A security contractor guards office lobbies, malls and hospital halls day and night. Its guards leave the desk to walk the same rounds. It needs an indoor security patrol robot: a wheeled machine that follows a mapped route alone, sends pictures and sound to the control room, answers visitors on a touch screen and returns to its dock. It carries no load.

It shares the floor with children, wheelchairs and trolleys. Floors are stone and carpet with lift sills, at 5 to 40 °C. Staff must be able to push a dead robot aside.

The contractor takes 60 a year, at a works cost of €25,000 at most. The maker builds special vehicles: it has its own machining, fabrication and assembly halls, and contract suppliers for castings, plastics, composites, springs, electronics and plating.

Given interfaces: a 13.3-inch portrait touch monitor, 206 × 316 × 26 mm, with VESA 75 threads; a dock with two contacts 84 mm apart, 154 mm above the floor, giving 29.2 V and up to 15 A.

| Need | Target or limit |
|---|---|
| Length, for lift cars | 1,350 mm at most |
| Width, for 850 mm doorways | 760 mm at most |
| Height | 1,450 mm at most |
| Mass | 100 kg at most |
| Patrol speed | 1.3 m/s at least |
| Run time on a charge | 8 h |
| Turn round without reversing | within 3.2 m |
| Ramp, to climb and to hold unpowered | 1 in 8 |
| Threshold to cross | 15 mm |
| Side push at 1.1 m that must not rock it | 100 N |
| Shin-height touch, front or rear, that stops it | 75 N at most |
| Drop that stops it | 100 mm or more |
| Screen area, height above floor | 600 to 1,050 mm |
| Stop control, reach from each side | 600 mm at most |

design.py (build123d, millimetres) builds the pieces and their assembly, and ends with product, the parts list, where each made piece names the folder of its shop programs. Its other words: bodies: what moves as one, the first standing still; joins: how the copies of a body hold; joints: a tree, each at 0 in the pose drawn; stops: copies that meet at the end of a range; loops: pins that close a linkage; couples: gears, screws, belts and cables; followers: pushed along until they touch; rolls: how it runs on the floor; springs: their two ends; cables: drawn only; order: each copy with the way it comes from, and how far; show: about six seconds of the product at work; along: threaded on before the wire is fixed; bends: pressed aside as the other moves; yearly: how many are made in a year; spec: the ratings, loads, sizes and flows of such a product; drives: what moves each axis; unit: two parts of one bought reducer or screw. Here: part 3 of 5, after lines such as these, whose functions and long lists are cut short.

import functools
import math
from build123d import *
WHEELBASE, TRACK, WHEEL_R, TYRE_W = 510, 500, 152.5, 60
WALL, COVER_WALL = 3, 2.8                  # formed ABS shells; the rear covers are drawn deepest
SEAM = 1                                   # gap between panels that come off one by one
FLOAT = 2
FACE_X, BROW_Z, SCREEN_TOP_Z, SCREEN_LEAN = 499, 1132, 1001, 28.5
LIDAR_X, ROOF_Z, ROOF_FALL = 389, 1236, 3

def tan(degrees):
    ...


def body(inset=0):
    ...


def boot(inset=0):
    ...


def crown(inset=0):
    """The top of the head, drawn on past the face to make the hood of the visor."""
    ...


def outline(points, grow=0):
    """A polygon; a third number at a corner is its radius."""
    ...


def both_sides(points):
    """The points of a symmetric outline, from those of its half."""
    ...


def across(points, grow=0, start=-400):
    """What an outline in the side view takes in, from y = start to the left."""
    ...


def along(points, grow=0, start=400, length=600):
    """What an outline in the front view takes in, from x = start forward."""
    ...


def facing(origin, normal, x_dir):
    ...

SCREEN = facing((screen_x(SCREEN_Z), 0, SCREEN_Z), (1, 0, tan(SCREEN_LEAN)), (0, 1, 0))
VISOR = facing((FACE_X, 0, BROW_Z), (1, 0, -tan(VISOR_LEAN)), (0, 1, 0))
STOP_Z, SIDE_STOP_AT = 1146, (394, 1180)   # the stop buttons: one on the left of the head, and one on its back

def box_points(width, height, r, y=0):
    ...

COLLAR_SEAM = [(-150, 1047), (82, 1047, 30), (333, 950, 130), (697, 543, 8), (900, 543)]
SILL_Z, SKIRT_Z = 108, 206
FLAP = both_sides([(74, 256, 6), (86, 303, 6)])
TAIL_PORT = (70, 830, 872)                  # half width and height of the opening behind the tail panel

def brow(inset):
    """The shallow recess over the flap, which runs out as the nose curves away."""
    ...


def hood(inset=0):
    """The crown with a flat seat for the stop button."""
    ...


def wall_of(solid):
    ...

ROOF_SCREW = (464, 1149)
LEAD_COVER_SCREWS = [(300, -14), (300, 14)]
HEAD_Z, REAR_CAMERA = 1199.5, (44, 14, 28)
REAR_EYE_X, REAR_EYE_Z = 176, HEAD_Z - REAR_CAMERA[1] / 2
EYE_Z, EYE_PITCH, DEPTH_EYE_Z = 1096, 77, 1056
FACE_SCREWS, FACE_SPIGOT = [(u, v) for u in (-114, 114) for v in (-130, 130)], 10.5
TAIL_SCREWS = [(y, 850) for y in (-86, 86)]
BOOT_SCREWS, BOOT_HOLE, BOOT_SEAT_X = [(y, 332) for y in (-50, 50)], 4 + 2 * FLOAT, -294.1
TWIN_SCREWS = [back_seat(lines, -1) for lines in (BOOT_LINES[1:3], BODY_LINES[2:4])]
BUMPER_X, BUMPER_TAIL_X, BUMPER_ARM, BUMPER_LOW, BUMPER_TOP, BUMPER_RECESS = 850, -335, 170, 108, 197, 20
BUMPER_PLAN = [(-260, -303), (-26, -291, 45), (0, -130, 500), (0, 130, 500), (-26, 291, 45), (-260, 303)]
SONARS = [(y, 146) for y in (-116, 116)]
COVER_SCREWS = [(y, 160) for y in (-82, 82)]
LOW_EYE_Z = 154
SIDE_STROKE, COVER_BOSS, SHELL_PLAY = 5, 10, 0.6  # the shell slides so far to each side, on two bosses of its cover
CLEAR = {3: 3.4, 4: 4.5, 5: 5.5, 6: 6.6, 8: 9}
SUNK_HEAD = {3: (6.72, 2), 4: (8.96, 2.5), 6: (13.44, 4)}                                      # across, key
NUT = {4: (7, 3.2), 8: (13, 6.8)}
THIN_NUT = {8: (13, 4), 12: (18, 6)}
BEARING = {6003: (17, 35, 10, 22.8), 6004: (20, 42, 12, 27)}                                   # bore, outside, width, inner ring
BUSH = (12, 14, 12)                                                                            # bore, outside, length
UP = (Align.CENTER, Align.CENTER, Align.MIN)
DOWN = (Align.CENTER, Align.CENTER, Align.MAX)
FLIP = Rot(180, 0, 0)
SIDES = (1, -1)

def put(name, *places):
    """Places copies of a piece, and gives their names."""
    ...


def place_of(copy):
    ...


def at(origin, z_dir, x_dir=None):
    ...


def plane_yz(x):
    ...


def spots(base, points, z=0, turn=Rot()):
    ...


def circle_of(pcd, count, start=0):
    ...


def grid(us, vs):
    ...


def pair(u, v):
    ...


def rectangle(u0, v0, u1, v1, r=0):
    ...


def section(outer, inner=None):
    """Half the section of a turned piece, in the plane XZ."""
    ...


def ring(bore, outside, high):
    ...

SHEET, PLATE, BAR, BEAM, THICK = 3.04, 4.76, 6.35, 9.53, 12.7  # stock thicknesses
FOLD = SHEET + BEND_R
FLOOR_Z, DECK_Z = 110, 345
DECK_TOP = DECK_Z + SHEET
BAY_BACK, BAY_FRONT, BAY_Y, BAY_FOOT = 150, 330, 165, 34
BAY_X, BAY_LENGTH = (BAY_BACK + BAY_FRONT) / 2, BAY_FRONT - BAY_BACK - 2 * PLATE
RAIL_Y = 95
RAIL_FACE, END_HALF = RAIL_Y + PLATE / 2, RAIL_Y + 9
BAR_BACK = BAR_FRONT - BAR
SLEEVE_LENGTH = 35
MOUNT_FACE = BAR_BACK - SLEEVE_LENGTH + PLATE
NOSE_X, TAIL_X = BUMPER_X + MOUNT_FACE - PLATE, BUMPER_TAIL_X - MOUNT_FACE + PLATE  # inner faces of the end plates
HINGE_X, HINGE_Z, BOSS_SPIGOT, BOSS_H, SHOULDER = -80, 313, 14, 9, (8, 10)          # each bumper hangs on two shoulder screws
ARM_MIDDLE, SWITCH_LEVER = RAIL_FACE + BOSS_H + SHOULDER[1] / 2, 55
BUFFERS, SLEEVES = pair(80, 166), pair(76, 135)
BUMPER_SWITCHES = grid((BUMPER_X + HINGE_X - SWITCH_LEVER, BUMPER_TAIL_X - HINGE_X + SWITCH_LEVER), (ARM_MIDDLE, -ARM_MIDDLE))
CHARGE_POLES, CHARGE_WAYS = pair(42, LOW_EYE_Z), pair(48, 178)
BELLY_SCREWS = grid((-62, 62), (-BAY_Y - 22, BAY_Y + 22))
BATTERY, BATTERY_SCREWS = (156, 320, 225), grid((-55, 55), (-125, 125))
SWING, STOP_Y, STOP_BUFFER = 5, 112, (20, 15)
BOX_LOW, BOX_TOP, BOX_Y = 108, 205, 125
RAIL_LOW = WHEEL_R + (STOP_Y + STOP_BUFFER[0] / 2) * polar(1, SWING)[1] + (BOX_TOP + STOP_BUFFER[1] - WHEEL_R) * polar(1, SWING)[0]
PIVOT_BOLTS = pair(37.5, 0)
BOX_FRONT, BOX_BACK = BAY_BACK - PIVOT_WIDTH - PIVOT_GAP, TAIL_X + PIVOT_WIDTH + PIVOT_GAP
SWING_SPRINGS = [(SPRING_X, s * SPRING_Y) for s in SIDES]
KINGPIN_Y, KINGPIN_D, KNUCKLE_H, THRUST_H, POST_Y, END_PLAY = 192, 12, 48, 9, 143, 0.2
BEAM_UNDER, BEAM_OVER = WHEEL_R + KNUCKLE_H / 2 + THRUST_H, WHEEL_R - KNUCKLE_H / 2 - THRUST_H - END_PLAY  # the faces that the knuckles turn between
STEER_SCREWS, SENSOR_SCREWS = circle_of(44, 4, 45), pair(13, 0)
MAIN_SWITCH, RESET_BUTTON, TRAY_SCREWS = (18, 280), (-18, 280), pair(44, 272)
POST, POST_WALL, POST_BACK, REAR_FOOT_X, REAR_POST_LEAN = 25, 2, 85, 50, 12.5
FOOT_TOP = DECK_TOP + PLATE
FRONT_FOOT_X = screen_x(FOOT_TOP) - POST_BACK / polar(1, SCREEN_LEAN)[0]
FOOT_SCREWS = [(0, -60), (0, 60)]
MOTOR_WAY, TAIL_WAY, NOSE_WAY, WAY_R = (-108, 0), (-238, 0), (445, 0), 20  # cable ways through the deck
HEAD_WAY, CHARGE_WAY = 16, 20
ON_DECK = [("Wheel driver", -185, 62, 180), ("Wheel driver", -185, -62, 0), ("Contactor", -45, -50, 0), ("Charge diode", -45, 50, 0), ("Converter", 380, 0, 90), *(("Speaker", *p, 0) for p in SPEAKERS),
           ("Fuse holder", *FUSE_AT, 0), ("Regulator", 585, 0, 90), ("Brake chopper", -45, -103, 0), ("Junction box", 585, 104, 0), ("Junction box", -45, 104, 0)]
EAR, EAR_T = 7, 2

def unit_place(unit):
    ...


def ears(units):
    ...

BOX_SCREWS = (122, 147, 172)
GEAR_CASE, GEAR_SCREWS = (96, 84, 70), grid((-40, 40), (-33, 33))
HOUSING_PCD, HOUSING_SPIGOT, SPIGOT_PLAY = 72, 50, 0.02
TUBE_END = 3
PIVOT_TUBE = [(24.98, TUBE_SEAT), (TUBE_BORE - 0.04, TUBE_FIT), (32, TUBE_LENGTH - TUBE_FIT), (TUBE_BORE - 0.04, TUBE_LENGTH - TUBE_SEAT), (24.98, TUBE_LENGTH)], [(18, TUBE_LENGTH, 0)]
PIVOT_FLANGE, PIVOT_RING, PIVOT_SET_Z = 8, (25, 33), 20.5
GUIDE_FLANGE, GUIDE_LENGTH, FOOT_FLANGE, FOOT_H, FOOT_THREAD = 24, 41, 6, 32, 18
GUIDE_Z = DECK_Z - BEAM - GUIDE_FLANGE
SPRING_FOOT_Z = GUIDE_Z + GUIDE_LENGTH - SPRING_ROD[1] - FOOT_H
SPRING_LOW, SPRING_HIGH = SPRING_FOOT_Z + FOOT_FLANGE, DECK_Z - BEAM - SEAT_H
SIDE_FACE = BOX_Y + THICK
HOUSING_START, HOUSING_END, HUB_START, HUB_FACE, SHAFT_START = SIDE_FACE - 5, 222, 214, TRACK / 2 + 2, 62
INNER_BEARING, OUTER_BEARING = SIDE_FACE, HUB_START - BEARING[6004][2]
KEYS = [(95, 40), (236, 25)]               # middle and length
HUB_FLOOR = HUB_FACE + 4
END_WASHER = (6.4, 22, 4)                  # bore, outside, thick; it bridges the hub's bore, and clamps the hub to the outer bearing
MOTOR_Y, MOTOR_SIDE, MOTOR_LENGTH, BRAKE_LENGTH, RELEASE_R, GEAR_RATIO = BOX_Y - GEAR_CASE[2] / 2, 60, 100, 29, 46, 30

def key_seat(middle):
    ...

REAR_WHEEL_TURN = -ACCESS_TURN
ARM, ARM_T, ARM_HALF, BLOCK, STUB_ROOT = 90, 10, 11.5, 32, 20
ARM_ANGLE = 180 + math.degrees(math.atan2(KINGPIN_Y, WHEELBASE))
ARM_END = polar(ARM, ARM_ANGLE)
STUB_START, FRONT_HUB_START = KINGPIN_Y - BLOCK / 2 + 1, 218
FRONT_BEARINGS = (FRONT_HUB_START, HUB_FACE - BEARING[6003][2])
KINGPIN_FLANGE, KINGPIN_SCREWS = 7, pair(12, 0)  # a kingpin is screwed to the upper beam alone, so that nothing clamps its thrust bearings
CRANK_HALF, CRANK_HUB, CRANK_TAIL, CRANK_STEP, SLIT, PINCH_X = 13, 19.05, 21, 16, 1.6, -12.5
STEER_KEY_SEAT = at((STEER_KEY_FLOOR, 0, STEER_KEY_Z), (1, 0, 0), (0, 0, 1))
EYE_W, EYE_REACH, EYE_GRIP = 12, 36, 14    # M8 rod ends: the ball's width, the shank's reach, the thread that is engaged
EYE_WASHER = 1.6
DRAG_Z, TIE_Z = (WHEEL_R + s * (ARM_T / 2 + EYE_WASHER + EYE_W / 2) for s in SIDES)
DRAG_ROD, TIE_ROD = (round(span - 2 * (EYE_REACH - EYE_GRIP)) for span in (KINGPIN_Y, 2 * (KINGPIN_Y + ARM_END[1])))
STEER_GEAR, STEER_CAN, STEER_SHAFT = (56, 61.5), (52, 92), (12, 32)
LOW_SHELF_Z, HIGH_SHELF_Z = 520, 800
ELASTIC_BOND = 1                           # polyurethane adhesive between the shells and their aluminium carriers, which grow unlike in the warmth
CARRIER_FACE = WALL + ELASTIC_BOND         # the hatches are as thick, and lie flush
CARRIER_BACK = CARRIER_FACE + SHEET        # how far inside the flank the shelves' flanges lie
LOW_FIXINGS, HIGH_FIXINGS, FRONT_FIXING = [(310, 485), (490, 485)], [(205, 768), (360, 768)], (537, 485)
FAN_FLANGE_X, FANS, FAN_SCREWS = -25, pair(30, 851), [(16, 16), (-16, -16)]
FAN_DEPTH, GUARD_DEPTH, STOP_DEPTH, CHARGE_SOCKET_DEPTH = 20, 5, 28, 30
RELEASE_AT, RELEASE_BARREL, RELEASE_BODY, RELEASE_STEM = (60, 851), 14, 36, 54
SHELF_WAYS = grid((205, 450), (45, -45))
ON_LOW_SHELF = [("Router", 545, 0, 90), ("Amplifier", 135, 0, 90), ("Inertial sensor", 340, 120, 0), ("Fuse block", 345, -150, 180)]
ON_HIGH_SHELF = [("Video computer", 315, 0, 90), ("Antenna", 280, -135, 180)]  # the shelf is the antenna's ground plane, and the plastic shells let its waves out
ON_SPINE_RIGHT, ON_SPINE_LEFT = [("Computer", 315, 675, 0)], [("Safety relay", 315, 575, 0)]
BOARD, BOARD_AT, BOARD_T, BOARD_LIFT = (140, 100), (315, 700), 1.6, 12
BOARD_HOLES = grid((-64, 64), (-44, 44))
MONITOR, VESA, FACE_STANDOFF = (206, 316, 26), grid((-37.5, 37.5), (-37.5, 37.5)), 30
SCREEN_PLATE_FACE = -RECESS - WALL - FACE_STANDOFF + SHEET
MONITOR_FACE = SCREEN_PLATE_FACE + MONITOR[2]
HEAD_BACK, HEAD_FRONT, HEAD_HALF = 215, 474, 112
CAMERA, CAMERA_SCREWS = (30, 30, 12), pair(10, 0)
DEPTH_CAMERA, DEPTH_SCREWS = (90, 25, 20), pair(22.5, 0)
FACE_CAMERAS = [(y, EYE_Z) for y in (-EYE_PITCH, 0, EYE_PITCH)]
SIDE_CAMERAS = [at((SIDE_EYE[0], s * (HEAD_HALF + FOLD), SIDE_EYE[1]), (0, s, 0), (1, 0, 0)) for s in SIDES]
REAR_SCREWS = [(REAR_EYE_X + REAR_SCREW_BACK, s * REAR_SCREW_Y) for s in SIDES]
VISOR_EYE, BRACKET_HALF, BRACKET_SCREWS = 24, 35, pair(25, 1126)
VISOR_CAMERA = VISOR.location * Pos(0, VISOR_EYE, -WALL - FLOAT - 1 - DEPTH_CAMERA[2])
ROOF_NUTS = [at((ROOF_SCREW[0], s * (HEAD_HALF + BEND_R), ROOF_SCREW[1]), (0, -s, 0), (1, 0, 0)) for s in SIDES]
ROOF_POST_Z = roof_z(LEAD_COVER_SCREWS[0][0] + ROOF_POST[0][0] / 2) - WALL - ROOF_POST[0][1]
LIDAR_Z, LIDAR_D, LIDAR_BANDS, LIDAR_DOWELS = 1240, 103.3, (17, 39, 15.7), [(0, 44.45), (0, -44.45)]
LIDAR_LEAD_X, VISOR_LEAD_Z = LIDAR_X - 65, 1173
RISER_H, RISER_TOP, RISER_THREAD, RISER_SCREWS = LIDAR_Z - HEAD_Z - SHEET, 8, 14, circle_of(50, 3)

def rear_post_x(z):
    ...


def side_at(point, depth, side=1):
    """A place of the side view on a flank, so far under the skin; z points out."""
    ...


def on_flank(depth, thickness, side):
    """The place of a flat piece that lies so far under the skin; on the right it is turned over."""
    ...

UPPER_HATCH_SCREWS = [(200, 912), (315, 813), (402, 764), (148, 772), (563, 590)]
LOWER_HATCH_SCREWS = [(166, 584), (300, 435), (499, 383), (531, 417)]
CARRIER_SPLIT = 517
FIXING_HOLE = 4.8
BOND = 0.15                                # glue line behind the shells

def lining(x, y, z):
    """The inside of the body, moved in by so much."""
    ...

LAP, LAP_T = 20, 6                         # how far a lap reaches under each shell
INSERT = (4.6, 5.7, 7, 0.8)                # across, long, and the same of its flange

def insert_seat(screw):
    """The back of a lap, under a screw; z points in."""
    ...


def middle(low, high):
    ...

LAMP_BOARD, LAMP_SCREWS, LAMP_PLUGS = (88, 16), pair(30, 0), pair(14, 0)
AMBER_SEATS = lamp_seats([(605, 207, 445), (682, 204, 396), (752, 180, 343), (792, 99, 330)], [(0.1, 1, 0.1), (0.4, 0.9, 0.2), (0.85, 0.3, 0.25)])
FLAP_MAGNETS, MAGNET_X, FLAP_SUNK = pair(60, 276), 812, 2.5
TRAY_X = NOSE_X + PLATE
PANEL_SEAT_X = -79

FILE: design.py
@functools.cache
def make_visor():
    """Bonded to the fascia by two laps. The roof's screws pass through its cheeks, which so set the seam between the two shells. Its back is."""
    with BuildPart() as visor:
        extrude(VISOR * outline(rectangle(-160, -10, 160, 140)), amount=-WALL)
        split(bisect_by=Plane.XY.offset(BROW_Z + SEAM / 2))
        extrude(VISOR * outline(rectangle(-121, 86, 121, 86 + WALL)), amount=-14)
        for s in SIDES:
            side, out = Plane.XZ.offset(-s * (HEAD_HALF + FOLD + 0.2)), (0, s, 0)
            extrude(side * outline([(454, 1139, 6), (502, 1139), (516, 1163), (454, 1159, 6)]), amount=30, dir=out)
            extrude(side * outline([(484, 1158), (513, 1158), (545, 1211), (532, 1218)]), amount=WALL, dir=out)
            extrude(side.offset(-s * 13) * outline(rectangle(424, 1102, 480, 1154, 6)), amount=17, dir=out)
        for s in SIDES:
            add(Pos(0, s * BOND, -BOND - s * 0.05) * crown(WALL), mode=Mode.INTERSECT)
        with BuildSketch(VISOR):
            with Locations((0, VISOR_EYE)):
                SlotOverall(84, 19)
        extrude(amount=-WALL, mode=Mode.SUBTRACT)
        with Locations(at((ROOF_SCREW[0], 0, ROOF_SCREW[1]), (0, 1, 0))):
            Hole(CLEAR[4] / 2)
    return visor.part


@functools.cache
def make_stop_brace():
    """Leads a slap on the stop button from the roof to the rear posts."""
    z, gap = STOP_Z - 32, FLOAT
    post_back = facing((rear_post_x(z), 0, z), (1, 0, -tan(REAR_POST_LEAN)), (0, 1, 0)).offset(-POST / 2 - gap)
    with BuildPart() as brace:
        extrude(Plane.XY.offset(z) * outline([(90, -94), (230, -94), (230, -80), (134, -80, 30), (134, 80, 30), (230, 80), (230, 94), (90, 94)]), amount=8)
        add(Pos(BOND, 0, 0) * hood(WALL), mode=Mode.INTERSECT)
        split(bisect_by=post_back, keep=Keep.BOTTOM)
    return brace.part


LEAD_COVER_SEAT = 1247


def make_lead_cover():
    """Covers the lidar's lead where it goes down through the roof."""
    with BuildPart() as cover:
        extrude(Plane.XY.offset(1230) * outline(rectangle(270, -23, 334, 23, 7)), amount=27)
        fillet(cover.edges().group_by(Axis.Z)[-1], 4)
        add(crown(), mode=Mode.SUBTRACT)
        extrude(Plane.XY.offset(1230) * outline(rectangle(310, -7, 340, 7, 3)), amount=24.5, mode=Mode.SUBTRACT)
        with Locations(*((x, y, 1257) for x, y in LEAD_COVER_SCREWS)):
            CounterBoreHole(CLEAR[4] / 2, 4.3, 1257 - LEAD_COVER_SEAT)
    return cover.part


@functools.cache
def make_flap():
    with BuildPart() as flap:
        add(Pos(-FLAP_SUNK, 0, 0) * (wall_of(body) & along(FLAP, -0.7, start=780)))
        with BuildPart() as bosses:
            with Locations(Plane.YZ.offset(MAGNET_X)), Locations(*FLAP_MAGNETS):
                Cylinder(6.5, 40, align=UP)
            add(lining(1.5 - FLAP_SUNK, 0, 0), mode=Mode.INTERSECT)
        with Locations(Plane.YZ.offset(MAGNET_X)), Locations(*FLAP_MAGNETS):
            Hole(4.1, 3)
    return flap.part

@functools.cache
def make_flap_tray():
    """Holds the nose to the frame, and the flap by its magnets; a push on the flap's top edge tips it out."""
    floor = Plane.YZ.offset(TRAY_X)
    with BuildPart() as tray:
        extrude(floor * outline(rectangle(-96, 247, 96, 311, 8)), amount=50)
        add(lining(-BOND, 0, 0), mode=Mode.INTERSECT)
        add(brow(WALL + BOND), mode=Mode.SUBTRACT)
        extrude(floor.offset(WALL) * outline(FLAP, 1), amount=50, mode=Mode.SUBTRACT)
        with Locations(floor), Locations(*FLAP_MAGNETS):
            Cylinder(6.5, MAGNET_X - TRAY_X, align=UP)
            with Locations((0, 0, MAGNET_X - TRAY_X)):
                Hole(4.1, 3)
        with Locations(floor):
            with Locations(MAIN_SWITCH, RESET_BUTTON):
                Hole(16.5)
            with Locations(*TRAY_SCREWS):
                Hole(4)  # with room to set the nose's seams
    return tray.part


@functools.cache
def make_fan_duct():
    """Leads the fans' air to the tail panel, and takes the pull of its screws."""
    face = Plane.YZ.offset(FAN_FLANGE_X)
    with BuildPart() as duct:
        extrude(face * (outline(rectangle(-97, 825, 97, 877, 8)) - outline(rectangle(-TAIL_PORT[0], TAIL_PORT[1], TAIL_PORT[0], TAIL_PORT[2], 3))), amount=-75)
        add(lining(0.04, 0, 0), mode=Mode.INTERSECT)
        with Locations(face), Locations(*TAIL_SCREWS):
            Hole(CLEAR[4] / 2)
    return duct.part


@functools.cache
def make_tail_lap():
    """Bonded to the left rear cover, it backs the seam to the right one, and takes the pull of their screws."""
    face, z = Plane.YZ.offset(TAIL_X - PLATE), BOOT_SCREWS[0][1]
    with BuildPart() as strip:
        add(middle(SKIRT_Z + 2, 505) - boot(WALL + LAP_T) - across(rectangle(0, 0, 400, 600)))
        extrude(face * outline(box_points(130, 22, 4, z)), amount=-30)
        add(boot(WALL + 0.04), mode=Mode.INTERSECT)
        with Locations(face), Locations(*BOOT_SCREWS):
            Hole(BOOT_HOLE / 2)
        with Locations(insert_seat(TWIN_SCREWS[0])):
            CounterBoreHole(INSERT[0] / 2 + 0.1, INSERT[2] / 2 + 0.5, INSERT[3])
    return strip.part


@functools.cache
def make_tail_panel():
    seat = Plane.YZ.offset(PANEL_SEAT_X)
    with BuildPart() as panel:
        extrude(Plane.YZ.offset(-100) * outline(rectangle(-100, 820, 100, 882, 10)), amount=80)
        add(Pos(-3.5, 0, 0) * body(), mode=Mode.INTERSECT)
        with Locations(seat), Locations(*TAIL_SCREWS):
            Cylinder(6, 20, align=UP)
        add(Pos(-0.04, 0, 0) * body(), mode=Mode.SUBTRACT)
        with BuildSketch(seat):  # vents
            with Locations((-10, RELEASE_AT[1])), GridLocations(60, 9, 2, 5):
                SlotOverall(55, 4.5)
            with Locations(RELEASE_AT):
                Circle(6)
        extrude(amount=40, both=True, mode=Mode.SUBTRACT)
        with Locations(seat), Locations(*TAIL_SCREWS):
            Hole(CLEAR[4] / 2)
    return panel.part


# A bumper is hinged 116 above its top edge, so that a push on its face or corners swings it in. 30 to 55 N trip its switches, 2.2 mm in at the brow.
# It meets its buffers 12 mm in, level with the nose, while the switches still have 1.6 mm of overtravel.
# A push on a side slides the shell across its bar onto a safety edge, which trips 1 mm in, at about 40 N with the shell's friction; the two edges centre it again.

COVER, COVER_SEAT = both_sides([(72, 132, 5), (106, 168.5, 2)]), 8
ELECTRODE, ELECTRODE_FLOOR, POST_COLLAR = (44, 24), BUMPER_RECESS - 2, 2
ELECTRODE_POST = [(13, POST_COLLAR + SHELL_PLAY), (10, POST_COLLAR + ELECTRODE_FLOOR)], [(CLEAR[4], POST_COLLAR + ELECTRODE_FLOOR, 0)]  # the screw clamps electrode, post and lug metal to metal
TERMINAL_T, TERMINAL_OFFSET, TERMINAL_LENGTH = 0.8, 8.5, 10
BAR_HALF, BAR_LOW, RIB_Z, RIB_BACK, RIB_GAP = 244, 113, 187, -44, 0.55
EDGE_LENGTH, EDGE_H, EDGE_W, EDGE_CLIP, EDGE_X = 95, 14, 9, 8, -112
SIDE_WAY = (Vector(BUMPER_PLAN[-2][:2]) - Vector(BUMPER_PLAN[-1])).normalized()
SIDE_MIDDLE = Vector(BUMPER_PLAN[-1]) + SIDE_WAY * ((EDGE_X - BUMPER_PLAN[-1][0]) / SIDE_WAY.X)
EDGE_SEATS = [at((SIDE_MIDDLE.X, s * SIDE_MIDDLE.Y, PLATE / 2), (0, 0, s), (SIDE_WAY.X, s * SIDE_WAY.Y, 0)) * Pos(0, -WALL - EDGE_H) for s in SIDES]  # on the rib; y points out
HINGE_BOSS = [(BOSS_SPIGOT, 3), (24, 3 + BOSS_H)]
HINGE_BUSH = (SHOULDER[0], 10, 8)
GUIDE_SLEEVE = [(10, SLEEVE_LENGTH)], [(6.2, SLEEVE_LENGTH, 0)]
RETURN_D, RETURN_WIRE, RETURN_COILS, RETURN_LENGTH, RETURN_FREE = 18, 1.2, 4, SLEEVE_LENGTH - PLATE, 41  # its coils stay open while the buffers give
SWITCH_BARREL, SWITCH_REACH, SWITCH_TRAVEL = (-22, 10), 20, 7  # the two nuts set the plunger just on its arm
FLOOR_SENSOR, FLOOR_SENSORS, FLOOR_SCREWS = (20, 32, 12), pair(232, 131), [(0, 11), (0, -9)]
BUFFER_LEVER = (MOUNT_FACE + STOP_BUFFER[1] - HINGE_X, HINGE_Z - BUFFERS[0][1] + STOP_BUFFER[0] / 2)
BUMPER_SWING = math.degrees(math.asin((BAR_BACK - HINGE_X) / math.hypot(*BUFFER_LEVER)) - math.atan2(*BUFFER_LEVER))


def make_bumper_rib():
    """Backs the shell's brow and corners, and carries the safety edges behind its sides."""
    inside = [(-200, 261), (-76, 254, 30), (RIB_BACK - 14, 150, 100), (RIB_BACK, 124, 20)]
    plan = outline(BUMPER_PLAN, -WALL - RIB_GAP)
    with BuildPart() as rib:
        extrude((Pos(0, SIDE_STROKE) * plan) & (Pos(0, -SIDE_STROKE) * plan), amount=PLATE)
        extrude(outline(inside + [(p[0], -p[1], *p[2:]) for p in inside[::-1]]), amount=PLATE, mode=Mode.SUBTRACT)
        with Locations(*EDGE_SEATS):
            Box(EDGE_LENGTH + 4, EDGE_H, PLATE, align=(Align.CENTER, Align.MIN, Align.CENTER), mode=Mode.SUBTRACT)
        split(bisect_by=Plane.YZ.offset(10 - BUMPER_ARM))
    return rib.part


def make_safety_edge():
    """A hollow rubber profile, on a foot that clips over a plate's edge at y = 0."""
    with BuildPart() as edge:
        with BuildSketch(Plane.YZ):
            add(outline([(-EDGE_CLIP, -EDGE_W / 2, 1), (EDGE_H, -EDGE_W / 2, 4), (EDGE_H, EDGE_W / 2, 4), (-EDGE_CLIP, EDGE_W / 2, 1)]))
            Rectangle(EDGE_CLIP, PLATE, align=(Align.MAX, Align.CENTER), mode=Mode.SUBTRACT)
            with Locations((EDGE_H / 2 + 0.5, 0)):
                SlotOverall(EDGE_H - 5, EDGE_W - 4, mode=Mode.SUBTRACT)
        extrude(amount=EDGE_LENGTH / 2, both=True)
    return edge.part


def make_bumper_arm():
    """Its foot is welded to the bar, and its tail works a switch."""
    top, end = DECK_Z - SWITCH_REACH, HINGE_X - SWITCH_LEVER - 10
    with BuildPart() as arm:
        extrude(outline([(BAR_BACK, 160), (BAR_BACK, RIB_Z), (-52, RIB_Z, 5), (-52, 240, 60), (HINGE_X + 12, top, 11), (end, top, 3), (end, top - 10, 3), (HINGE_X - 12, top - 24, 15), (-74, 236, 60), (-74, 160, 25)]), amount=BEAM)
        with Locations((HINGE_X, HINGE_Z)):
            Hole(HINGE_BUSH[1] / 2)
    return arm.part


def make_hinge_boss():
    with BuildPart() as boss:
        revolve(section(HINGE_BOSS), Axis.Z)
        Hole(3)
    return boss.part


def make_guide_sleeve():
    with BuildPart() as sleeve:
        revolve(section(*GUIDE_SLEEVE), Axis.Z)
    return sleeve.part


def make_return_spring():
    return ring(RETURN_D - 2 * RETURN_WIRE, RETURN_D, RETURN_LENGTH)


def make_bumper_bar():
    with BuildPart() as bar:
        extrude(outline(rectangle(-BAR_HALF, BAR_LOW, BAR_HALF, RIB_Z, 3)), amount=BAR)
        for s in SIDES:
            extrude(outline(rectangle(s * 144, 130, s * 215, 168, 12)), amount=BAR, mode=Mode.SUBTRACT)
        with Locations(*FLOOR_SENSORS), Locations(*FLOOR_SCREWS):
            Hole(1.5)
        with Locations(*COVER_SCREWS):
            Hole(2)
        with Locations((0, LOW_EYE_Z)):
            Hole(7)
        with BuildSketch():
            with Locations(*((y, z + TERMINAL_OFFSET / 4) for y, z in CHARGE_POLES)):
                SlotCenterToCenter(TERMINAL_OFFSET / 2, 20, rotation=90)
            with Locations(*SONARS):
                SlotCenterToCenter(2 * SIDE_STROKE, 20)
        extrude(amount=BAR, mode=Mode.SUBTRACT)
        with Locations((0, LOW_EYE_Z)), Locations(*DEPTH_SCREWS):
            Hole(CLEAR[3] / 2)
        with Locations(*((y, z, BAR) for y, z in SLEEVES)):
            CounterSinkHole(CLEAR[6] / 2, SUNK_HEAD[6][0] / 2, None, 90)
    return bar.part


def cover_block():
    with BuildPart() as block:
        extrude(Pos(0, 0, SHELL_PLAY) * outline(COVER), amount=BUMPER_RECESS - SHELL_PLAY)
        chamfer(block.edges().group_by(Axis.Z)[-1], 1.5)
        with Locations(*((y, z, -WALL) for y, z in COVER_SCREWS)):
            Cylinder(COVER_BOSS / 2, WALL + SHELL_PLAY, align=UP)
        with Locations(*((y, z, BUMPER_RECESS) for y, z in COVER_SCREWS)):
            CounterBoreHole(CLEAR[4] / 2, 4.3, BUMPER_RECESS - COVER_SEAT)
    return block.part


def make_sensor_cover():
    with BuildPart() as cover:
        add(cover_block())
        with BuildSketch():
            with Locations((0, LOW_EYE_Z)):
                SlotOverall(DEPTH_CAMERA[0] + 1, DEPTH_CAMERA[1] + 0.6)
        extrude(amount=DEPTH_CAMERA[2] - WALL + 0.3, mode=Mode.SUBTRACT)
        extrude(outline(box_points(76, 18, 5, LOW_EYE_Z)), amount=BUMPER_RECESS, mode=Mode.SUBTRACT)
    return cover.part


def make_electrode_block():
    with BuildPart() as block:
        add(cover_block())
        for y, z in CHARGE_POLES:
            extrude(Pos(y, z, ELECTRODE_FLOOR) * outline(box_points(ELECTRODE[0] + 0.6, ELECTRODE[1] + 0.6, 3)), amount=2, mode=Mode.SUBTRACT)
        with Locations(*CHARGE_POLES):
            Hole(ELECTRODE_POST[0][1][0] / 2 + 0.15)
    return block.part


def make_electrode_post():
    with BuildPart() as post:
        revolve(section(*ELECTRODE_POST), Axis.Z)
    return post.part


def make_electrode():
    with BuildPart() as electrode:
        extrude(outline(box_points(*ELECTRODE, 3)), amount=SHEET)
        with Locations((0, 0, SHEET)):
            CounterSinkHole(FIXING_HOLE / 2, SUNK_HEAD[4][0] / 2, None, 90)
    return electrode.part


def make_ring_terminal():
    with BuildPart() as terminal:
        with BuildSketch():
            SlotCenterPoint((0, TERMINAL_OFFSET / 2), (0, 0), 8)
        extrude(amount=TERMINAL_T)
        with Locations((0, TERMINAL_OFFSET)):
            Cylinder(2.8, TERMINAL_LENGTH, align=UP)
        Hole(4.3 / 2)
    return terminal.part


@functools.cache
def make_sonar():
    with BuildPart() as sonar:
        Cylinder(11.5, 2.5, align=UP)
        chamfer(sonar.edges().sort_by(Axis.Z)[-1], 1.5)
        Cylinder(9.4, 18, align=DOWN)
    return sonar.part


@functools.cache
def make_bumper_switch():
    with BuildPart() as switch:
        with Locations((0, 0, SWITCH_BARREL[0])):
            Cylinder(6, SWITCH_BARREL[1] - SWITCH_BARREL[0], align=UP)
        with Locations((0, 0, SWITCH_BARREL[1])):
            Hole(3.55, 12 + SWITCH_TRAVEL)
    return switch.part


@functools.cache
def make_switch_plunger():
    with BuildPart() as plunger:
        with Locations((0, 0, SWITCH_REACH)):
            Cylinder(3.5, SWITCH_REACH - SWITCH_BARREL[1] + 12, align=DOWN)
        fillet(plunger.edges().sort_by(Axis.Z)[-1], 3)
    return plunger.part


def make_floor_sensor():
    with BuildPart() as sensor:
        extrude(outline(box_points(*FLOOR_SENSOR[:2], 1)), amount=FLOOR_SENSOR[2])
        with Locations(*FLOOR_SCREWS):
            Hole(CLEAR[3] / 2)
        with Locations(Plane.XZ.offset(FLOOR_SENSOR[1] / 2)), Locations(*pair(4.5, FLOOR_SENSOR[2] / 2)):
            Hole(3.5, 1)  # its two lenses look down
    return sensor.part


# Where every copy stands, what joins it, and the order of assembly.
# Screws and plain nuts of the chassis, drive, steering and wheels go in with medium thread locker; those that touch ABS or resin go in dry

JOINS, ORDER, BODIES = [], [], {}
X, Y, Z = (1, 0, 0), (0, 1, 0), (0, 0, 1)
BACK, UNDER = (-1, 0, 0), (0, 0, -1)
HAND = {1: "left", -1: "right"}


def join(kind, copies, *others):
    JOINS.extend([a, b, kind] for a in copies for other in others for b in other)


def moving(name, *copies):
    BODIES.setdefault(name, []).extend(c for some in copies for c in some)


def short(vector):
    return [round(v, 3) + 0 for v in vector]


def axis_of(copy):
    return tuple(short(Plane(place_of(copy)).z_dir))


def fit(copies, way=None, travel=40, then=None):
    """Steps that put copies in; without a way, each comes along its own axis. then: the rest of the way out."""
    ways = {}
    for copy in copies:
        ways.setdefault(tuple(short(way)) if way else axis_of(copy), []).append(copy)
    return [{"put": some, **({"path": [short(Vector(w) * travel), list(then)]} if then else {"from": list(w), "travel": travel})} for w, some in ways.items()]


def group(name, steps, way, travel):
    return [{"group": name, "steps": steps}, {"put": [f"@{name}"], "from": short(way), "travel": travel}]


def plane_xz(y):
    return at((0, y, 0), (0, -1, 0), X)


def axle(x, side, z=0):
    return at((x, side * z, WHEEL_R), (0, side, 0), X)


def clinched(d, sheet, places):
    nuts = put(f"Clinch nut M{d}", *places)
    join("press", nuts, sheet)
    return fit(nuts, travel=10)


def stood_off(size, sheet, places):
    standoffs = put(f"Standoff {size}", *places)
    join("press", standoffs, sheet)
    return fit(standoffs, travel=10)


def pressed(sheet, steps, way, travel=40):
    """A sheet takes its nuts and standoffs under the press, before it is welded or bonded."""
    return group(f"{sheet[0]} with its nuts", [{"put": sheet}, *steps], way, travel)


def nuts_for(sheet, units, turn=Pos()):
    return clinched(4, sheet, spots(place_of(sheet[0]) * turn, ears(units), 0, FLIP))


def lined(d, sheet, places):
    grommets = put(f"Grommet {d}", *places)
    join("snap", grommets, sheet)
    return fit(grommets, travel=10)


def stand(sheet, units, turn=Pos()):
    """Screws bought units to a sheet."""
    base, steps = place_of(sheet[0]) * turn, []
    for one in units:
        steps += fit(put(one[0], base * unit_place(one)), travel=20)
    return steps + fit(put("Cap screw M4x8", *spots(base, ears(units), SHEET + EAR_T)), travel=80)


def shell_nuts(fixings):
    return [side_at(p, CARRIER_BACK + SHEET, s) * FLIP for p in fixings for s in SIDES]


def bearing(number, place):
    return put(f"Inner ring {number}", place), put(f"Outer ring {number}", place)


# The frame.
deck = put("Deck", Pos(0, 0, DECK_Z))
bulkheads = put("Bulkhead", plane_yz(BAY_BACK), plane_yz(BAY_FRONT - PLATE))
bay_sides = put("Bay side", *(at((BAY_X, s * BAY_Y, FLOOR_Z), (0, s, 0), (-s, 0, 0)) for s in SIDES))
rear_rails = put("Rear rail", *(at(((BAY_BACK + TAIL_X) / 2, s * (RAIL_FACE - SHEET), RAIL_LOW), (0, s, 0), (-s, 0, 0)) for s in SIDES))
front_rails = put("Front rail", *(plane_xz(s * RAIL_Y + PLATE / 2) for s in SIDES))
nose_plate, tail_plate = put("Nose plate", plane_yz(NOSE_X)), put("Tail plate", plane_yz(TAIL_X - PLATE))
upper_beam, bridge = put("Upper beam", Pos(WHEELBASE, 0, BEAM_UNDER)), put("Spring bridge", Pos(0, 0, DECK_Z - BEAM))
join("weld", bay_sides, bulkheads)
join("weld", rear_rails, bulkheads[:1], tail_plate)
join("weld", front_rails, bulkheads[1:], nose_plate, upper_beam)
join("weld", deck, bulkheads, bay_sides, rear_rails, front_rails)
join("weld", bridge, deck, bulkheads[:1], rear_rails)
belly_places = spots(Pos(BAY_X, 0, FLOOR_Z), BELLY_SCREWS, SHEET)
foot_places = [p for x in (REAR_FOOT_X, FRONT_FOOT_X) for p in spots(Pos(x, 0, 0), FOOT_SCREWS)]
ORDER += [{"put": deck}, *clinched(6, deck, [Pos(0, 0, DECK_Z) * p * FLIP for p in foot_places]), *nuts_for(deck, ON_DECK), *fit(bulkheads, UNDER)]
for s, side in zip(SIDES, bay_sides):
    ORDER += pressed([side], clinched(6, [side], [p for p in belly_places if p.position.Y * s > 0]), UNDER, 250)
ORDER += fit(rear_rails + front_rails, UNDER, 250) + fit(bridge, UNDER, 250) + pressed(nose_plate, clinched(5, nose_plate, spots(plane_yz(NOSE_X), TRAY_SCREWS, 0, FLIP)) + clinched(6, nose_plate, spots(plane_yz(NOSE_X), BUFFERS, 0, FLIP)), X)
ORDER += pressed(tail_plate, clinched(4, tail_plate, spots(plane_yz(TAIL_X), BOOT_SCREWS)) + clinched(6, tail_plate, spots(plane_yz(TAIL_X), BUFFERS)), BACK) + fit(upper_beam, UNDER, 100)
BUMPERS = {"front bumper": Pos(BUMPER_X, 0, 0), "rear bumper": Pos(BUMPER_TAIL_X, 0, 0) * Rot(0, 0, 180)}
for end, rails in zip(BUMPERS.values(), (front_rails, rear_rails[::-1])):
    for s, rail in zip(SIDES, rails):
        boss = put("Hinge boss", end * at((HINGE_X, s * (RAIL_FACE - HINGE_BOSS[0][1]), HINGE_Z), (0, s, 0)))
        join("weld", boss, [rail])
        ORDER += fit(boss)
ORDER += lined(CHARGE_WAY, tail_plate, spots(plane_yz(TAIL_X - PLATE), CHARGE_WAYS, 0, FLIP)) + lined(2 * WAY_R, deck, spots(Pos(), [MOTOR_WAY, TAIL_WAY, NOSE_WAY], DECK_TOP))
PLUNGERS = {f"{end} {HAND[s]} plunger": Pos(*p, DECK_Z) * FLIP for (end, s), p in zip(grid(("front", "rear"), SIDES), BUMPER_SWITCHES)}
for name, place in PLUNGERS.items():
    switch, plunger = put("Bumper switch", place), put("Switch plunger", place)
    moving(name, plunger)
    ORDER += group(f"{switch[0]} with its nut", [{"put": switch + plunger}, *fit(put("Thin nut M12", place), travel=25)], UNDER, 30) + fit(put("Thin nut M12", place * Pos(0, 0, -SHEET) * FLIP), travel=25)
ORDER += stand(deck, ON_DECK)
ORDER += fit(put("Main switch", *spots(plane_yz(TRAY_X), [MAIN_SWITCH])) + put("Reset button", *spots(plane_yz(TRAY_X), [RESET_BUTTON])), travel=50) + fit(put("Panel nut", *spots(plane_yz(NOSE_X), [MAIN_SWITCH, RESET_BUTTON], 0, FLIP)))

# The steering motor, its crank, and the axle posts.
motor_face = Pos(WHEELBASE, 0, BEAM_UNDER + BEAM) * FLIP
crank_turn = Pos(WHEELBASE, 0, 0) * Rot(0, 0, ARM_ANGLE)
CRANK_Z = DRAG_Z + EYE_W / 2 + EYE_WASHER
gearbox, steering_motor = put("Steering gearbox", motor_face), put("Steering motor", motor_face)
steering_shaft = put("Steering shaft", crank_turn * Pos(0, 0, BEAM_UNDER + BEAM) * FLIP)
crank, crank_key = put("Crank", crank_turn * Pos(0, 0, CRANK_Z + BEAM) * FLIP), put("Key 4x16", place_of(steering_shaft[0]) * STEER_KEY_SEAT)
crank_screw = put("Cap screw M6x25", place_of(crank[0]) * at((PINCH_X, CRANK_HALF, CRANK_HUB / 2), Y))
join("clamp", crank, steering_shaft)
magnet = put("Sensor magnet", Pos(WHEELBASE, 0, BEAM_UNDER + BEAM - STEER_SHAFT[1] - 3))
join("glue", magnet, steering_shaft)
moving("crank", steering_shaft, crank, crank_key, crank_screw, magnet)
ORDER += fit(gearbox + steering_motor + steering_shaft, Z, 200) + fit(put("Button screw M5x16", *spots(motor_face, STEER_SCREWS, BEAM)), travel=20)
ORDER += fit(crank_key, travel=10) + fit(crank, UNDER) + fit(crank_screw, travel=30) + fit(magnet, UNDER)
posts, lower = [(WHEELBASE, s * POST_Y) for s in SIDES], Pos(WHEELBASE, 0, BEAM_OVER - BEAM)
ORDER += fit(put("Axle post", *spots(Pos(), posts, BEAM_OVER)), UNDER) + fit(put("Cap screw M8x25", *spots(Pos(), posts, BEAM_UNDER + BEAM)), travel=30)

# Knuckles and front hubs. With the frame on its back, each part is threaded on its kingpin; the two pins then locate the lower beam.
for s in SIDES:
    knuckle_body, wheel_body, out, inward = f"{HAND[s]} knuckle", f"front {HAND[s]} wheel", (0, s, 0), (0, -s, 0)
    pin = Pos(WHEELBASE, s * KINGPIN_Y, WHEEL_R)
    knuckle, stub = put("Knuckle", pin * Rot(90 - 90 * s, 0, 0)), put("Stub axle", axle(WHEELBASE, s, STUB_START))
    ends = [pin * turn * Pos(0, 0, KNUCKLE_H / 2) for turn in (Rot(), FLIP)]
    bushes, races = put("Kingpin bush", *(p * Pos(0, 0, -BUSH[2]) for p in ends)), put("Thrust race", *ends)
    washers = put("Thrust washer", *(p * Pos(0, 0, THRUST_H - 2.7) for p in ends))
    hub, spacer = put("Front hub", axle(WHEELBASE, s, FRONT_HUB_START)), put("Hub spacer", axle(WHEELBASE, s, FRONT_HUB_START + BEARING[6003][2]))
    (inner_a, outer_a), (inner_b, outer_b) = (bearing(6003, axle(WHEELBASE, s, z)) for z in FRONT_BEARINGS)
    washer, hub_nut = put("Washer M12", axle(WHEELBASE, s, HUB_FACE)), put("Lock nut M12", axle(WHEELBASE, s, HUB_FACE + 2.5))
    join("press", stub + bushes, knuckle)
    join("press", outer_a + outer_b, hub)
    moving(knuckle_body, knuckle, stub, bushes, races, inner_a, inner_b, spacer, washer, hub_nut)
    moving(wheel_body, hub, outer_a, outer_b)
    steps = [{"put": knuckle}, *fit(bushes), *fit(stub)]
    steps += group(f"front {HAND[s]} hub", [{"put": hub}, *fit(inner_a + outer_a, inward), *fit(spacer, out), *fit(inner_b + outer_b, out)], out, 70) + fit(washer) + fit(hub_nut)
    flange_top = Pos(WHEELBASE, s * KINGPIN_Y, BEAM_UNDER + BEAM + KINGPIN_FLANGE)
    ORDER += fit(put("Kingpin", flange_top * FLIP), Z, 100) + fit(put("Cap screw M5x16", *spots(flange_top, KINGPIN_SCREWS)))
    ORDER += fit(races[:1] + washers[:1], UNDER, 90) + group(knuckle_body, steps, UNDER, 120) + fit(races[1:] + washers[1:], UNDER)
ORDER += group("lower beam", [{"put": put("Lower beam", lower)}, *fit(put("Steering sensor", lower * Pos(0, 0, BEAM))), *fit(put("Cap screw M3x16", *spots(lower, SENSOR_SCREWS, 0, FLIP)))], UNDER, 80)
ORDER += fit(put("Cap screw M8x25", *spots(Pos(), posts, BEAM_OVER - BEAM, FLIP)))

# The drag link from the crank to the left arm, and the tie rod from there to the right arm. The toe is set by half turns of a rod end.
LINK_X, ARM_Y, CRANK_PIN_Y = WHEELBASE + ARM_END[0], KINGPIN_Y + ARM_END[1], ARM_END[1]
ON_ARM, UNDER_ARM = WHEEL_R + ARM_T / 2, WHEEL_R - ARM_T / 2 - EYE_WASHER
LINK_PINS = {"drag link": [("crank", 35, CRANK_PIN_Y, DRAG_Z - EYE_W / 2, CRANK_Z + BEAM, [CRANK_Z - EYE_WASHER])],  # body, bolt, y, head, nut, washers
             "tie rod": [("left knuckle", 50, ARM_Y, DRAG_Z + EYE_W / 2, TIE_Z - EYE_W / 2, [ON_ARM, UNDER_ARM]), ("right knuckle", 35, -ARM_Y, ON_ARM, TIE_Z - EYE_W / 2, [UNDER_ARM])]}
for name, z, length, ends in (("drag link", DRAG_Z, DRAG_ROD, ((ARM_Y, "left knuckle"), (CRANK_PIN_Y, "crank"))), ("tie rod", TIE_Z, TIE_ROD, ((ARM_Y, "left knuckle"), (-ARM_Y, "right knuckle")))):
    rod = put(f"Rod M8x{length}", at((LINK_X, (ends[0][0] + ends[1][0] + length) / 2, z), Y))
    steps = [{"put": rod}]
    for s, (y, carrier_body) in zip(SIDES, ends):
        place = at((LINK_X, y, z), (0, s, 0), X)
        jam, eye, ball = put("Thin nut M8", place * Pos(0, 0, -EYE_REACH - THIN_NUT[8][1])), put("Rod end", place), put("Rod end ball", place)
        moving(name, jam, eye)
        moving(carrier_body, ball)
        steps += fit(jam) + fit(eye + ball)
    moving(name, rod)
    ORDER += [{"group": name, "steps": steps}, {"put": [f"@{name}"], "path": [[-50, 0, 0], [0, 0, -120]]}]
    for carrier_body, bolt_length, y, head_z, nut_z, washer_zs in LINK_PINS[name]:
        turn = Rot() if head_z > nut_z else FLIP
        washers = put("Washer M8", *(Pos(LINK_X, y, w) for w in washer_zs))
        bolt, bolt_nut = put(f"Bolt M8x{bolt_length}", Pos(LINK_X, y, head_z) * turn), put("Lock nut M8", Pos(LINK_X, y, nut_z) * turn * FLIP)
        moving(carrier_body, washers, bolt, bolt_nut)
        ORDER += fit(washers, (-1, 0, 0), 60, (0, 0, -100)) + fit(bolt, travel=bolt_length + 5) + fit(bolt_nut, travel=15, then=(-40, 0, 0))

# The swing springs are caged on the bench: the shoulder screw's thread catches while the spring is still slack.
SPRING_FEET = {f"{HAND[s]} spring foot": point for s, point in zip(SIDES, SWING_SPRINGS)}
for s, (name, point) in zip(SIDES, SPRING_FEET.items()):
    guide, bushes = put("Spring guide", Pos(*point, GUIDE_Z)), put("Kingpin bush", Pos(*point, GUIDE_Z + BUSH[2]) * FLIP, Pos(*point, GUIDE_Z + GUIDE_LENGTH - BUSH[2]))
    spring, foot, rod = put("Swing spring", Pos(*point, SPRING_LOW)), put("Spring foot", Pos(*point, SPRING_FOOT_Z)), put("Spring screw", Pos(*point, SPRING_FOOT_Z + FOOT_H))
    join("press", bushes, guide)
    moving(name, foot, rod)
    ORDER += group(f"{HAND[s]} spring", [{"put": guide}, *fit(bushes), *fit(spring, UNDER), *fit(foot, UNDER), *fit(rod, travel=125)], UNDER, 250) + fit(put("Circlip", Pos(*point, DECK_TOP)))

# The rear axle. Its ends are slipped on the tube with retaining compound, and the sides square them before it sets.
tube = put("Pivot tube", at((TAIL_X + TUBE_END, 0, WHEEL_R), X))
box_ends = put("Box end", plane_yz(BOX_FRONT - THICK), plane_yz(BOX_BACK))
join("glue", tube, box_ends)
moving("swing", tube, box_ends)
steps = [{"put": tube}, *fit(box_ends[:1], X), *fit(box_ends[1:], BACK)]
for s in SIDES:
    wheel_body, out, inward = f"rear {HAND[s]} wheel", (0, s, 0), (0, -s, 0)
    turned = lambda z: axle(0, s, z) * Rot(0, 0, REAR_WHEEL_TURN)
    side, unit_at = put("Box side", plane_xz(s * (BOX_Y + THICK / 2) + THICK / 2)), axle(0, -1, -s * MOTOR_Y)
    fixed = put("Gear case", unit_at) + put("Motor stator", unit_at) + put("Motor brake", unit_at) + put("Motor encoder", unit_at)
    rotor, output = put("Motor rotor", unit_at), put("Gear output", unit_at * Rot(0, 0, -s * REAR_WHEEL_TURN))
    outer_face = axle(0, s, SIDE_FACE)
    gear_screws, housing_screws = put("Cap screw M6x25", *spots(outer_face, GEAR_SCREWS)), put("Cap screw M6x20", *spots(outer_face, circle_of(HOUSING_PCD, 4), 10))
    box_screws = put("Cap screw M6x25", *(at((x, s * SIDE_FACE, z), out) for x, z in grid((BOX_BACK + THICK / 2, BOX_FRONT - THICK / 2), BOX_SCREWS)))
    housing, shaft, hub = put("Wheel housing", axle(0, s, HOUSING_START)), put("Wheel shaft", turned(SHAFT_START)), put("Rear hub", turned(HUB_START))
    (inner_a, outer_a), (inner_b, outer_b) = (bearing(6004, axle(0, s, z)) for z in (INNER_BEARING, OUTER_BEARING))
    clip, seal = put("Circlip", turned(INNER_BEARING - 1.2)), put("Shaft seal", axle(0, s, HOUSING_END - 7))
    keys = [key for middle, length in KEYS for key in put(f"Key 6x{length}", turned(0) * key_seat(middle))]
    washer, end_screw = put("Shaft end washer", turned(HUB_FLOOR)), put("Cap screw M6x20", turned(HUB_FLOOR + END_WASHER[2]))
    join("press", inner_a + inner_b, shaft)
    join("press", seal, housing)
    moving("swing", side, fixed, gear_screws, housing_screws, box_screws, housing, outer_a, outer_b, seal)
    moving(wheel_body, output, shaft, hub, inner_a, inner_b, clip, keys, washer, end_screw)
    moving(f"{HAND[s]} rotor", rotor)
    spindle = [{"put": housing}, *fit(shaft, out, 170), *fit(inner_b + outer_b, out, 60), *fit(inner_a + outer_a, inward, 95), *fit(clip, inward, 80), *fit(seal, out, 45), *fit(keys, travel=10), *fit(hub, out, 45), *fit(washer), *fit(end_screw)]
    drive = [{"put": side}, *fit(fixed + rotor + output, inward), *fit(gear_screws, travel=30), *group(f"{HAND[s]} spindle", spindle, out, 90), *fit(housing_screws, travel=140)]
    steps += group(f"{HAND[s]} drive", drive, out, 100) + fit(box_screws, travel=30)
pivot_faces = [at((BAY_BACK, 0, WHEEL_R), BACK, (0, -1, 0)), at((TAIL_X, 0, WHEEL_R), X, Y)]
for face in pivot_faces:
    housing, inner = put("Pivot housing", face), put("Inner ring 6005", face)
    moving("swing", inner)
    steps += fit(housing + inner, -Plane(face).z_dir, 30)
striker_nuts, strikers = put("Thin nut M8", *spots(Pos(), SWING_SPRINGS, BOX_TOP)), put("Striker", *spots(Pos(), SWING_SPRINGS, SPRING_FOOT_Z))
stop_buffers = put("Stop buffer", *(Pos(BOX_BACK + THICK / 2, s * STOP_Y, BOX_TOP) for s in SIDES))
moving("swing", striker_nuts, strikers, stop_buffers)
steps += fit(striker_nuts) + fit(strikers) + fit(stop_buffers)
pivot_sets = put("Set screw M5x8", *(face * at((0, -PIVOT_TUBE[0][0][0] / 2 - 8, PIVOT_SET_Z), (0, -1, 0)) for face in pivot_faces))
moving("swing", pivot_sets)
ORDER += group("rear axle", steps, UNDER, 250) + fit(put("Bolt M8x20", *(p for face in pivot_faces for p in spots(face, PIVOT_BOLTS, -PLATE, FLIP))), travel=30)
ORDER += fit(put("Nut M8", *(p for face in pivot_faces for p in spots(face, PIVOT_BOLTS, PIVOT_FLANGE))), travel=10, then=(0, 0, -60))
ORDER += fit(pivot_sets)

# The bumpers' carriers. A spring on each sleeve holds the bar out, and the washer on the sleeve's end stops it against the end plate.
BUMPER_STOPS, RETURN_SPRINGS = [], []

for name, end in BUMPERS.items():
    back, face = end * plane_yz(BAR_BACK), end * plane_yz(MOUNT_FACE)
    out, hinges = Plane(back).z_dir, [end * at((HINGE_X, s * ARM_MIDDLE, HINGE_Z), (0, s, 0)) for s in SIDES]
    bar, rib, arms = put("Bumper bar", back), put("Bumper rib", end * Pos(0, 0, RIB_Z)), put("Bumper arm", *(end * plane_xz(s * ARM_MIDDLE + BEAM / 2) for s in SIDES))
    bushes, buffers = put("Hinge bush", *(p * Pos(0, 0, -HINGE_BUSH[2] / 2) for p in hinges)), put("Stop buffer", *spots(face, BUFFERS))
    screws, sleeves, springs = put("Sunk screw M6x50", *spots(back, SLEEVES, BAR)), put("Guide sleeve", *spots(back, SLEEVES, 0, FLIP)), put("Return spring", *spots(back, SLEEVES, 0, FLIP))
    washers, nuts = put("Hub washer", *spots(back, SLEEVES, -SLEEVE_LENGTH, FLIP)), put("Lock nut M6", *spots(back, SLEEVES, -SLEEVE_LENGTH - 2, FLIP))
    places, safety_edges = spots(back, FLOOR_SENSORS, 0, Rot(0, 180, 0)), put("Safety edge", *(end * Pos(0, 0, RIB_Z) * seat for seat in EDGE_SEATS))
    sensors, sensor_screws = put("Floor sensor", *places), put("Cap screw M3x16", *(p for place in places for p in spots(place, FLOOR_SCREWS, FLOOR_SENSOR[2])))
    if name == "front bumper":
        sensors += put("Depth camera", back * Pos(0, LOW_EYE_Z, BAR))
        sensor_screws += put("Cap screw M3x12", *spots(back * Pos(0, LOW_EYE_Z), DEPTH_SCREWS, 0, FLIP))
    join("clamp", safety_edges, rib)
    join("weld", bar, rib, arms)
    join("weld", rib, arms)
    JOINS += [[bush, arm, "press"] for bush, arm in zip(bushes, arms)]
    moving(name, bar, rib, arms, bushes, screws, sleeves, springs, washers, nuts, sensors, sensor_screws, safety_edges)
    BUMPER_STOPS += [{"joint": name, "at": 0, "between": [washers[0], *(nose_plate if out.X > 0 else tail_plate)]}, {"joint": name, "at": round(BUMPER_SWING, 2), "between": [*bar, buffers[0]]}]
    RETURN_SPRINGS += [{"copy": copy, "from": [name, short(a.position)], "to": ["frame", short(b.position)]} for copy, a, b in zip(springs, spots(back, SLEEVES), spots(face, SLEEVES))]
    steps = [{"put": bar}, *fit(arms, -out), *fit(rib, Z), *fit(bushes), *fit(sensors), *fit(sensor_screws), *fit(screws, travel=55), *fit(sleeves, travel=50), *fit(springs, travel=50)]
    steps += [step for one in safety_edges for step in fit([one], Plane(place_of(one)).y_dir, 20)]
    ORDER += fit(buffers) + group(f"{name}'s carrier", steps, out, 140) + fit(put("Shoulder screw", *(p * Pos(0, 0, -SHOULDER[1] / 2) for p in hinges)))
    ORDER += fit(washers, travel=12, then=(0, 0, -50)) + fit(nuts, travel=10, then=(0, 0, -50))

# The battery comes up from below on the belly plate, on a lifting table, with the robot on stands under its lower beam and box sides.
# Its shrouded plug goes in last, through the left lower hatch, and is pulled first for any service.
belly = Pos(BAY_X, 0, FLOOR_Z - PLATE)
ORDER += group("battery", [{"put": put("Belly plate", belly)}, *fit(put("Battery", belly * Pos(0, 0, PLATE))), *fit(put("Cap screw M6x12", *spots(belly, BATTERY_SCREWS, 0, FLIP)))], UNDER, 260)
ORDER += fit(put("Cap screw M6x12", *spots(belly, BELLY_SCREWS, 0, FLIP)))

# The tower, fitted out on the bench.
low_shelf, high_shelf, spine = put("Low shelf", Pos(0, 0, LOW_SHELF_Z)), put("High shelf", Pos(0, 0, HIGH_SHELF_Z)), put("Spine", plane_xz(SHEET / 2))
front_posts = put("Front post", *(Pos(FRONT_FOOT_X, s * RAIL_Y, FOOT_TOP) * Rot(0, -SCREEN_LEAN, 0) for s in SIDES))
rear_posts = put("Rear post", *(Pos(REAR_FOOT_X, s * RAIL_Y, FOOT_TOP) * Rot(0, REAR_POST_LEAN, 0) for s in SIDES))
tower_feet = put("Tower foot", Pos(FRONT_FOOT_X, 0, DECK_TOP), Pos(REAR_FOOT_X, 0, DECK_TOP))
screen_back = SCREEN.offset(SCREEN_PLATE_FACE - SHEET).location
screen_plate, head_plate = put("Screen plate", screen_back), put("Head plate", Pos(0, 0, HEAD_Z))
join("weld", front_posts + rear_posts, low_shelf, high_shelf, head_plate)
join("weld", front_posts, tower_feet[:1], screen_plate)
join("weld", rear_posts, tower_feet[1:])
join("weld", spine, low_shelf, high_shelf)
gussets = put("Head gusset", *(plane_xz(s * RAIL_Y + SHEET / 2) for s in SIDES))
JOINS += [[gusset, other, "weld"] for gusset, one in zip(gussets, front_posts) for other in (one, *head_plate)]
fan_face, board_foot = plane_yz(FAN_FLANGE_X), at((BOARD_AT[0], -SHEET / 2, BOARD_AT[1]), Y, BACK)
fan_screws = [(y + u, z + v) for y, z in FANS for u, v in FAN_SCREWS]
spine_back = Pos(0, 2 * ON_SPINE_LEFT[0][2], SHEET) * FLIP
high_nuts = clinched(4, high_shelf, spots(fan_face, TAIL_SCREWS, SHEET)) + clinched(3, high_shelf, spots(fan_face, fan_screws, 0, FLIP)) + nuts_for(high_shelf, ON_HIGH_SHELF)
spine_nuts = nuts_for(spine, ON_SPINE_RIGHT) + nuts_for(spine, ON_SPINE_LEFT, spine_back) + stood_off(f"M3x{BOARD_LIFT}", spine, spots(board_foot, BOARD_HOLES))
eyes, studs = plane_yz(HEAD_FRONT), put("Stud M4x18", *spots(Pos(), LEAD_COVER_SCREWS, HEAD_Z))
join("press", studs, head_plate)
head_nuts = clinched(4, head_plate, spots(eyes, BRACKET_SCREWS, -SHEET, FLIP)) + fit(studs, UNDER, 25)
steps = [{"put": low_shelf}, *nuts_for(low_shelf, ON_LOW_SHELF), *pressed(spine, spine_nuts, Z), *pressed(high_shelf, high_nuts, Z)]
steps += [step for k, s in enumerate(SIDES) for step in fit([front_posts[k], rear_posts[k]], (0, s, 0), 160)] + fit(tower_feet, UNDER)
steps += fit(screen_plate) + pressed(head_plate, head_nuts, Z, 180)
steps += [step for s, gusset in zip(SIDES, gussets) for step in fit([gusset], (0, -s, 0), 40, (-300, 0, 0))]
for sheet, places in ((low_shelf, shell_nuts([*LOW_FIXINGS, FRONT_FIXING])), (high_shelf, shell_nuts(HIGH_FIXINGS)), (screen_plate, spots(screen_back, FACE_SCREWS, 0, FLIP * Rot(0, 0, 90))), (head_plate, ROOF_NUTS)):
    cages = put("Nut cage", *places)
    join("glue", cages, sheet)
    way_in = {"travel": 8, "then": (60, 0, 0)} if sheet == head_plate else {"travel": 15}
    steps += fit(put("Nut plate", *places), **way_in) + fit(cages, **way_in)
release = at((FAN_FLANGE_X + SHEET, *RELEASE_AT), BACK, Z)
steps += fit(put("Release head", release), X) + fit(put("Thin nut M12", release * Pos(0, 0, SHEET)))
steps += lined(HEAD_WAY, head_plate, [Pos(LIDAR_LEAD_X, 0, HEAD_Z + SHEET), plane_yz(HEAD_FRONT) * Pos(0, VISOR_LEAD_Z)])
for sheet, z in ((low_shelf, LOW_SHELF_Z), (high_shelf, HIGH_SHELF_Z)):
    steps += lined(2 * WAY_R, sheet, spots(Pos(), SHELF_WAYS, z + SHEET))
steps += stand(low_shelf, ON_LOW_SHELF) + stand(high_shelf, ON_HIGH_SHELF) + stand(spine, ON_SPINE_RIGHT) + stand(spine, ON_SPINE_LEFT, spine_back)
steps += fit(put("Base board", board_foot * Pos(0, 0, BOARD_LIFT))) + fit(put("Cap screw M3x8", *spots(board_foot, BOARD_HOLES, BOARD_LIFT + BOARD_T)), travel=15)
duct = put("Fan duct", Pos())
join("glue", duct, high_shelf)
steps += fit(put("Fan", *spots(fan_face, FANS, SHEET))) + fit(put("Fan guard", *spots(fan_face, FANS, SHEET + FAN_DEPTH))) + fit(put("Cap screw M3x30", *spots(fan_face, fan_screws, SHEET + FAN_DEPTH + GUARD_DEPTH)), travel=35) + fit(duct, BACK)
steps += fit(put("Monitor", screen_back * Pos(0, 0, SHEET)) + put("Monitor glass", SCREEN.offset(MONITOR_FACE).location)) + fit(put("Cap screw M4x10", *spots(screen_back, VESA, 0, FLIP)), travel=15)
eye_screws = [(y + u, z + v) for y, z in FACE_CAMERAS for u, v in CAMERA_SCREWS] + [(u, DEPTH_EYE_Z + v) for u, v in DEPTH_SCREWS]
steps += fit(put("Camera", *spots(eyes, FACE_CAMERAS)) + put("Depth camera", eyes * Pos(0, DEPTH_EYE_Z))) + fit(put("Cap screw M3x8", *spots(eyes, eye_screws, -SHEET, FLIP)), travel=15, then=(0, 0, -80))
steps += fit(put("Camera", *SIDE_CAMERAS)) + fit(put("Cap screw M3x8", *(p for place in SIDE_CAMERAS for p in spots(place, CAMERA_SCREWS, -SHEET, FLIP))), travel=60, then=(-200, 0, 0))
steps += fit(put("Rear camera", at((REAR_EYE_X, 0, REAR_EYE_Z), BACK, (0, -1, 0)))) + fit(put("Cap screw M3x8", *spots(Pos(), REAR_SCREWS, HEAD_Z + SHEET)))
visor_camera = [{"put": put("Camera bracket", eyes)}, *fit(put("Depth camera", VISOR_CAMERA)), *fit(put("Cap screw M3x8", *spots(VISOR_CAMERA, DEPTH_SCREWS, -SHEET, FLIP)))]
steps += group("visor camera", visor_camera, X, 40) + fit(put("Cap screw M4x10", *spots(eyes, BRACKET_SCREWS, SHEET)))
steps += fit(put("Nut M4", *spots(Pos(), LEAD_COVER_SCREWS, ROOF_POST_Z - NUT[4][1]))) + fit(put("Roof post", *spots(Pos(), LEAD_COVER_SCREWS, ROOF_POST_Z)))
lidar = Pos(LIDAR_X, 0, LIDAR_Z)
riser, dowels = put("Lidar riser", lidar * Pos(0, 0, -RISER_H)), put("Dowel", *spots(lidar, LIDAR_DOWELS, -RISER_TOP))
join("press", dowels, riser)
lidar_parts = put("Lidar base", lidar) + put("Lidar window", lidar * Pos(0, 0, LIDAR_BANDS[0])) + put("Lidar cap", lidar * Pos(0, 0, sum(LIDAR_BANDS[:2])))
steps += group("lidar", [{"put": riser}, *fit(dowels), *fit(lidar_parts), *fit(put("Lidar screw", lidar * Pos(0, 0, -RISER_TOP) * FLIP), travel=60)], Z, 40)
steps += fit(put("Cap screw M5x12", *spots(Pos(LIDAR_X, 0, HEAD_Z), RISER_SCREWS, 0, FLIP)), travel=30, then=(-250, 0, 0))
ORDER += group("tower", steps, Z, 100) + fit(put("Cap screw M6x12", *(Pos(0, 0, FOOT_TOP) * p for p in foot_places)), travel=100)


def lamp_places(seats, side):
    return [at(*((v.X, side * v.Y, v.Z) for v in (seat.origin, seat.z_dir, seat.x_dir))) for seat in seats]


def lamp(seats, side):
    """The LED boards behind a lens."""
    steps = []
    for place in lamp_places(seats, side):
        steps += fit(put("Lamp board", place * Pos(0, 0, -BOARD_T)), -Plane(place).z_dir, 20) + fit(put("Tapping screw", *spots(place, LAMP_SCREWS, -BOARD_T, FLIP)), travel=12)
    return steps


def bonded_carrier(name, side, beads, screws):
    """beads: the shells that each is laid on. Both faces are primed, and the buck holds the gap while the elastic polyurethane cures."""
    plate, steps = put(f"{name} {HAND[side]}", on_flank(CARRIER_FACE, SHEET, side)), []
    for bead, shells in beads.items():
        laid = put(bead, on_flank(WALL, ELASTIC_BOND, side))
        join("glue", laid, plate, *shells)
        steps += fit(laid, (0, -side, 0), 20)
    return steps + pressed(plate, clinched(3, plate, [side_at(p, CARRIER_BACK, side) * FLIP for p in screws]), (0, -side, 0), 20)


# The shells make two sets, the front and the body. Each is bonded on its laps and carriers on a buck, and then hung on the tower's floating nuts.
HATCH_SCREWS = UPPER_HATCH_SCREWS + LOWER_HATCH_SCREWS
nose, bonnet, chin, tray = (put(name, Pos()) for name in ("Nose", "Bonnet", "Chin", "Flap tray"))
lenses = [put(f"Amber lens {HAND[s]}", Pos()) for s in SIDES]
tray_magnets, flap_magnets = (put("Magnet", *spots(plane_yz(MAGNET_X), FLAP_MAGNETS, z)) for z in (-3, 0))
join("glue", nose, *lenses, tray)
join("glue", bonnet, *lenses, chin)
join("glue", tray_magnets, tray)
up_the_collar = Plane.XZ.from_local_coords(Vector(COLLAR_SEAM[2][:2]) - Vector(COLLAR_SEAM[3][:2])).normalized()
steps = [{"put": nose}] + [step for s, one in zip(SIDES, lenses) for step in fit(one, (0.35, -0.7 * s, 1), 40)] + group("bonnet", [{"put": bonnet}, *fit(chin, up_the_collar, 200)], (0.6, 0, 1), 150) + fit(tray, BACK) + fit(tray_magnets, travel=40)
for s in SIDES:
    steps += lamp(AMBER_SEATS, s) + bonded_carrier("Front carrier", s, {"Front adhesive": (nose, bonnet)}, [p for p in HATCH_SCREWS if p[0] > CARRIER_SPLIT])
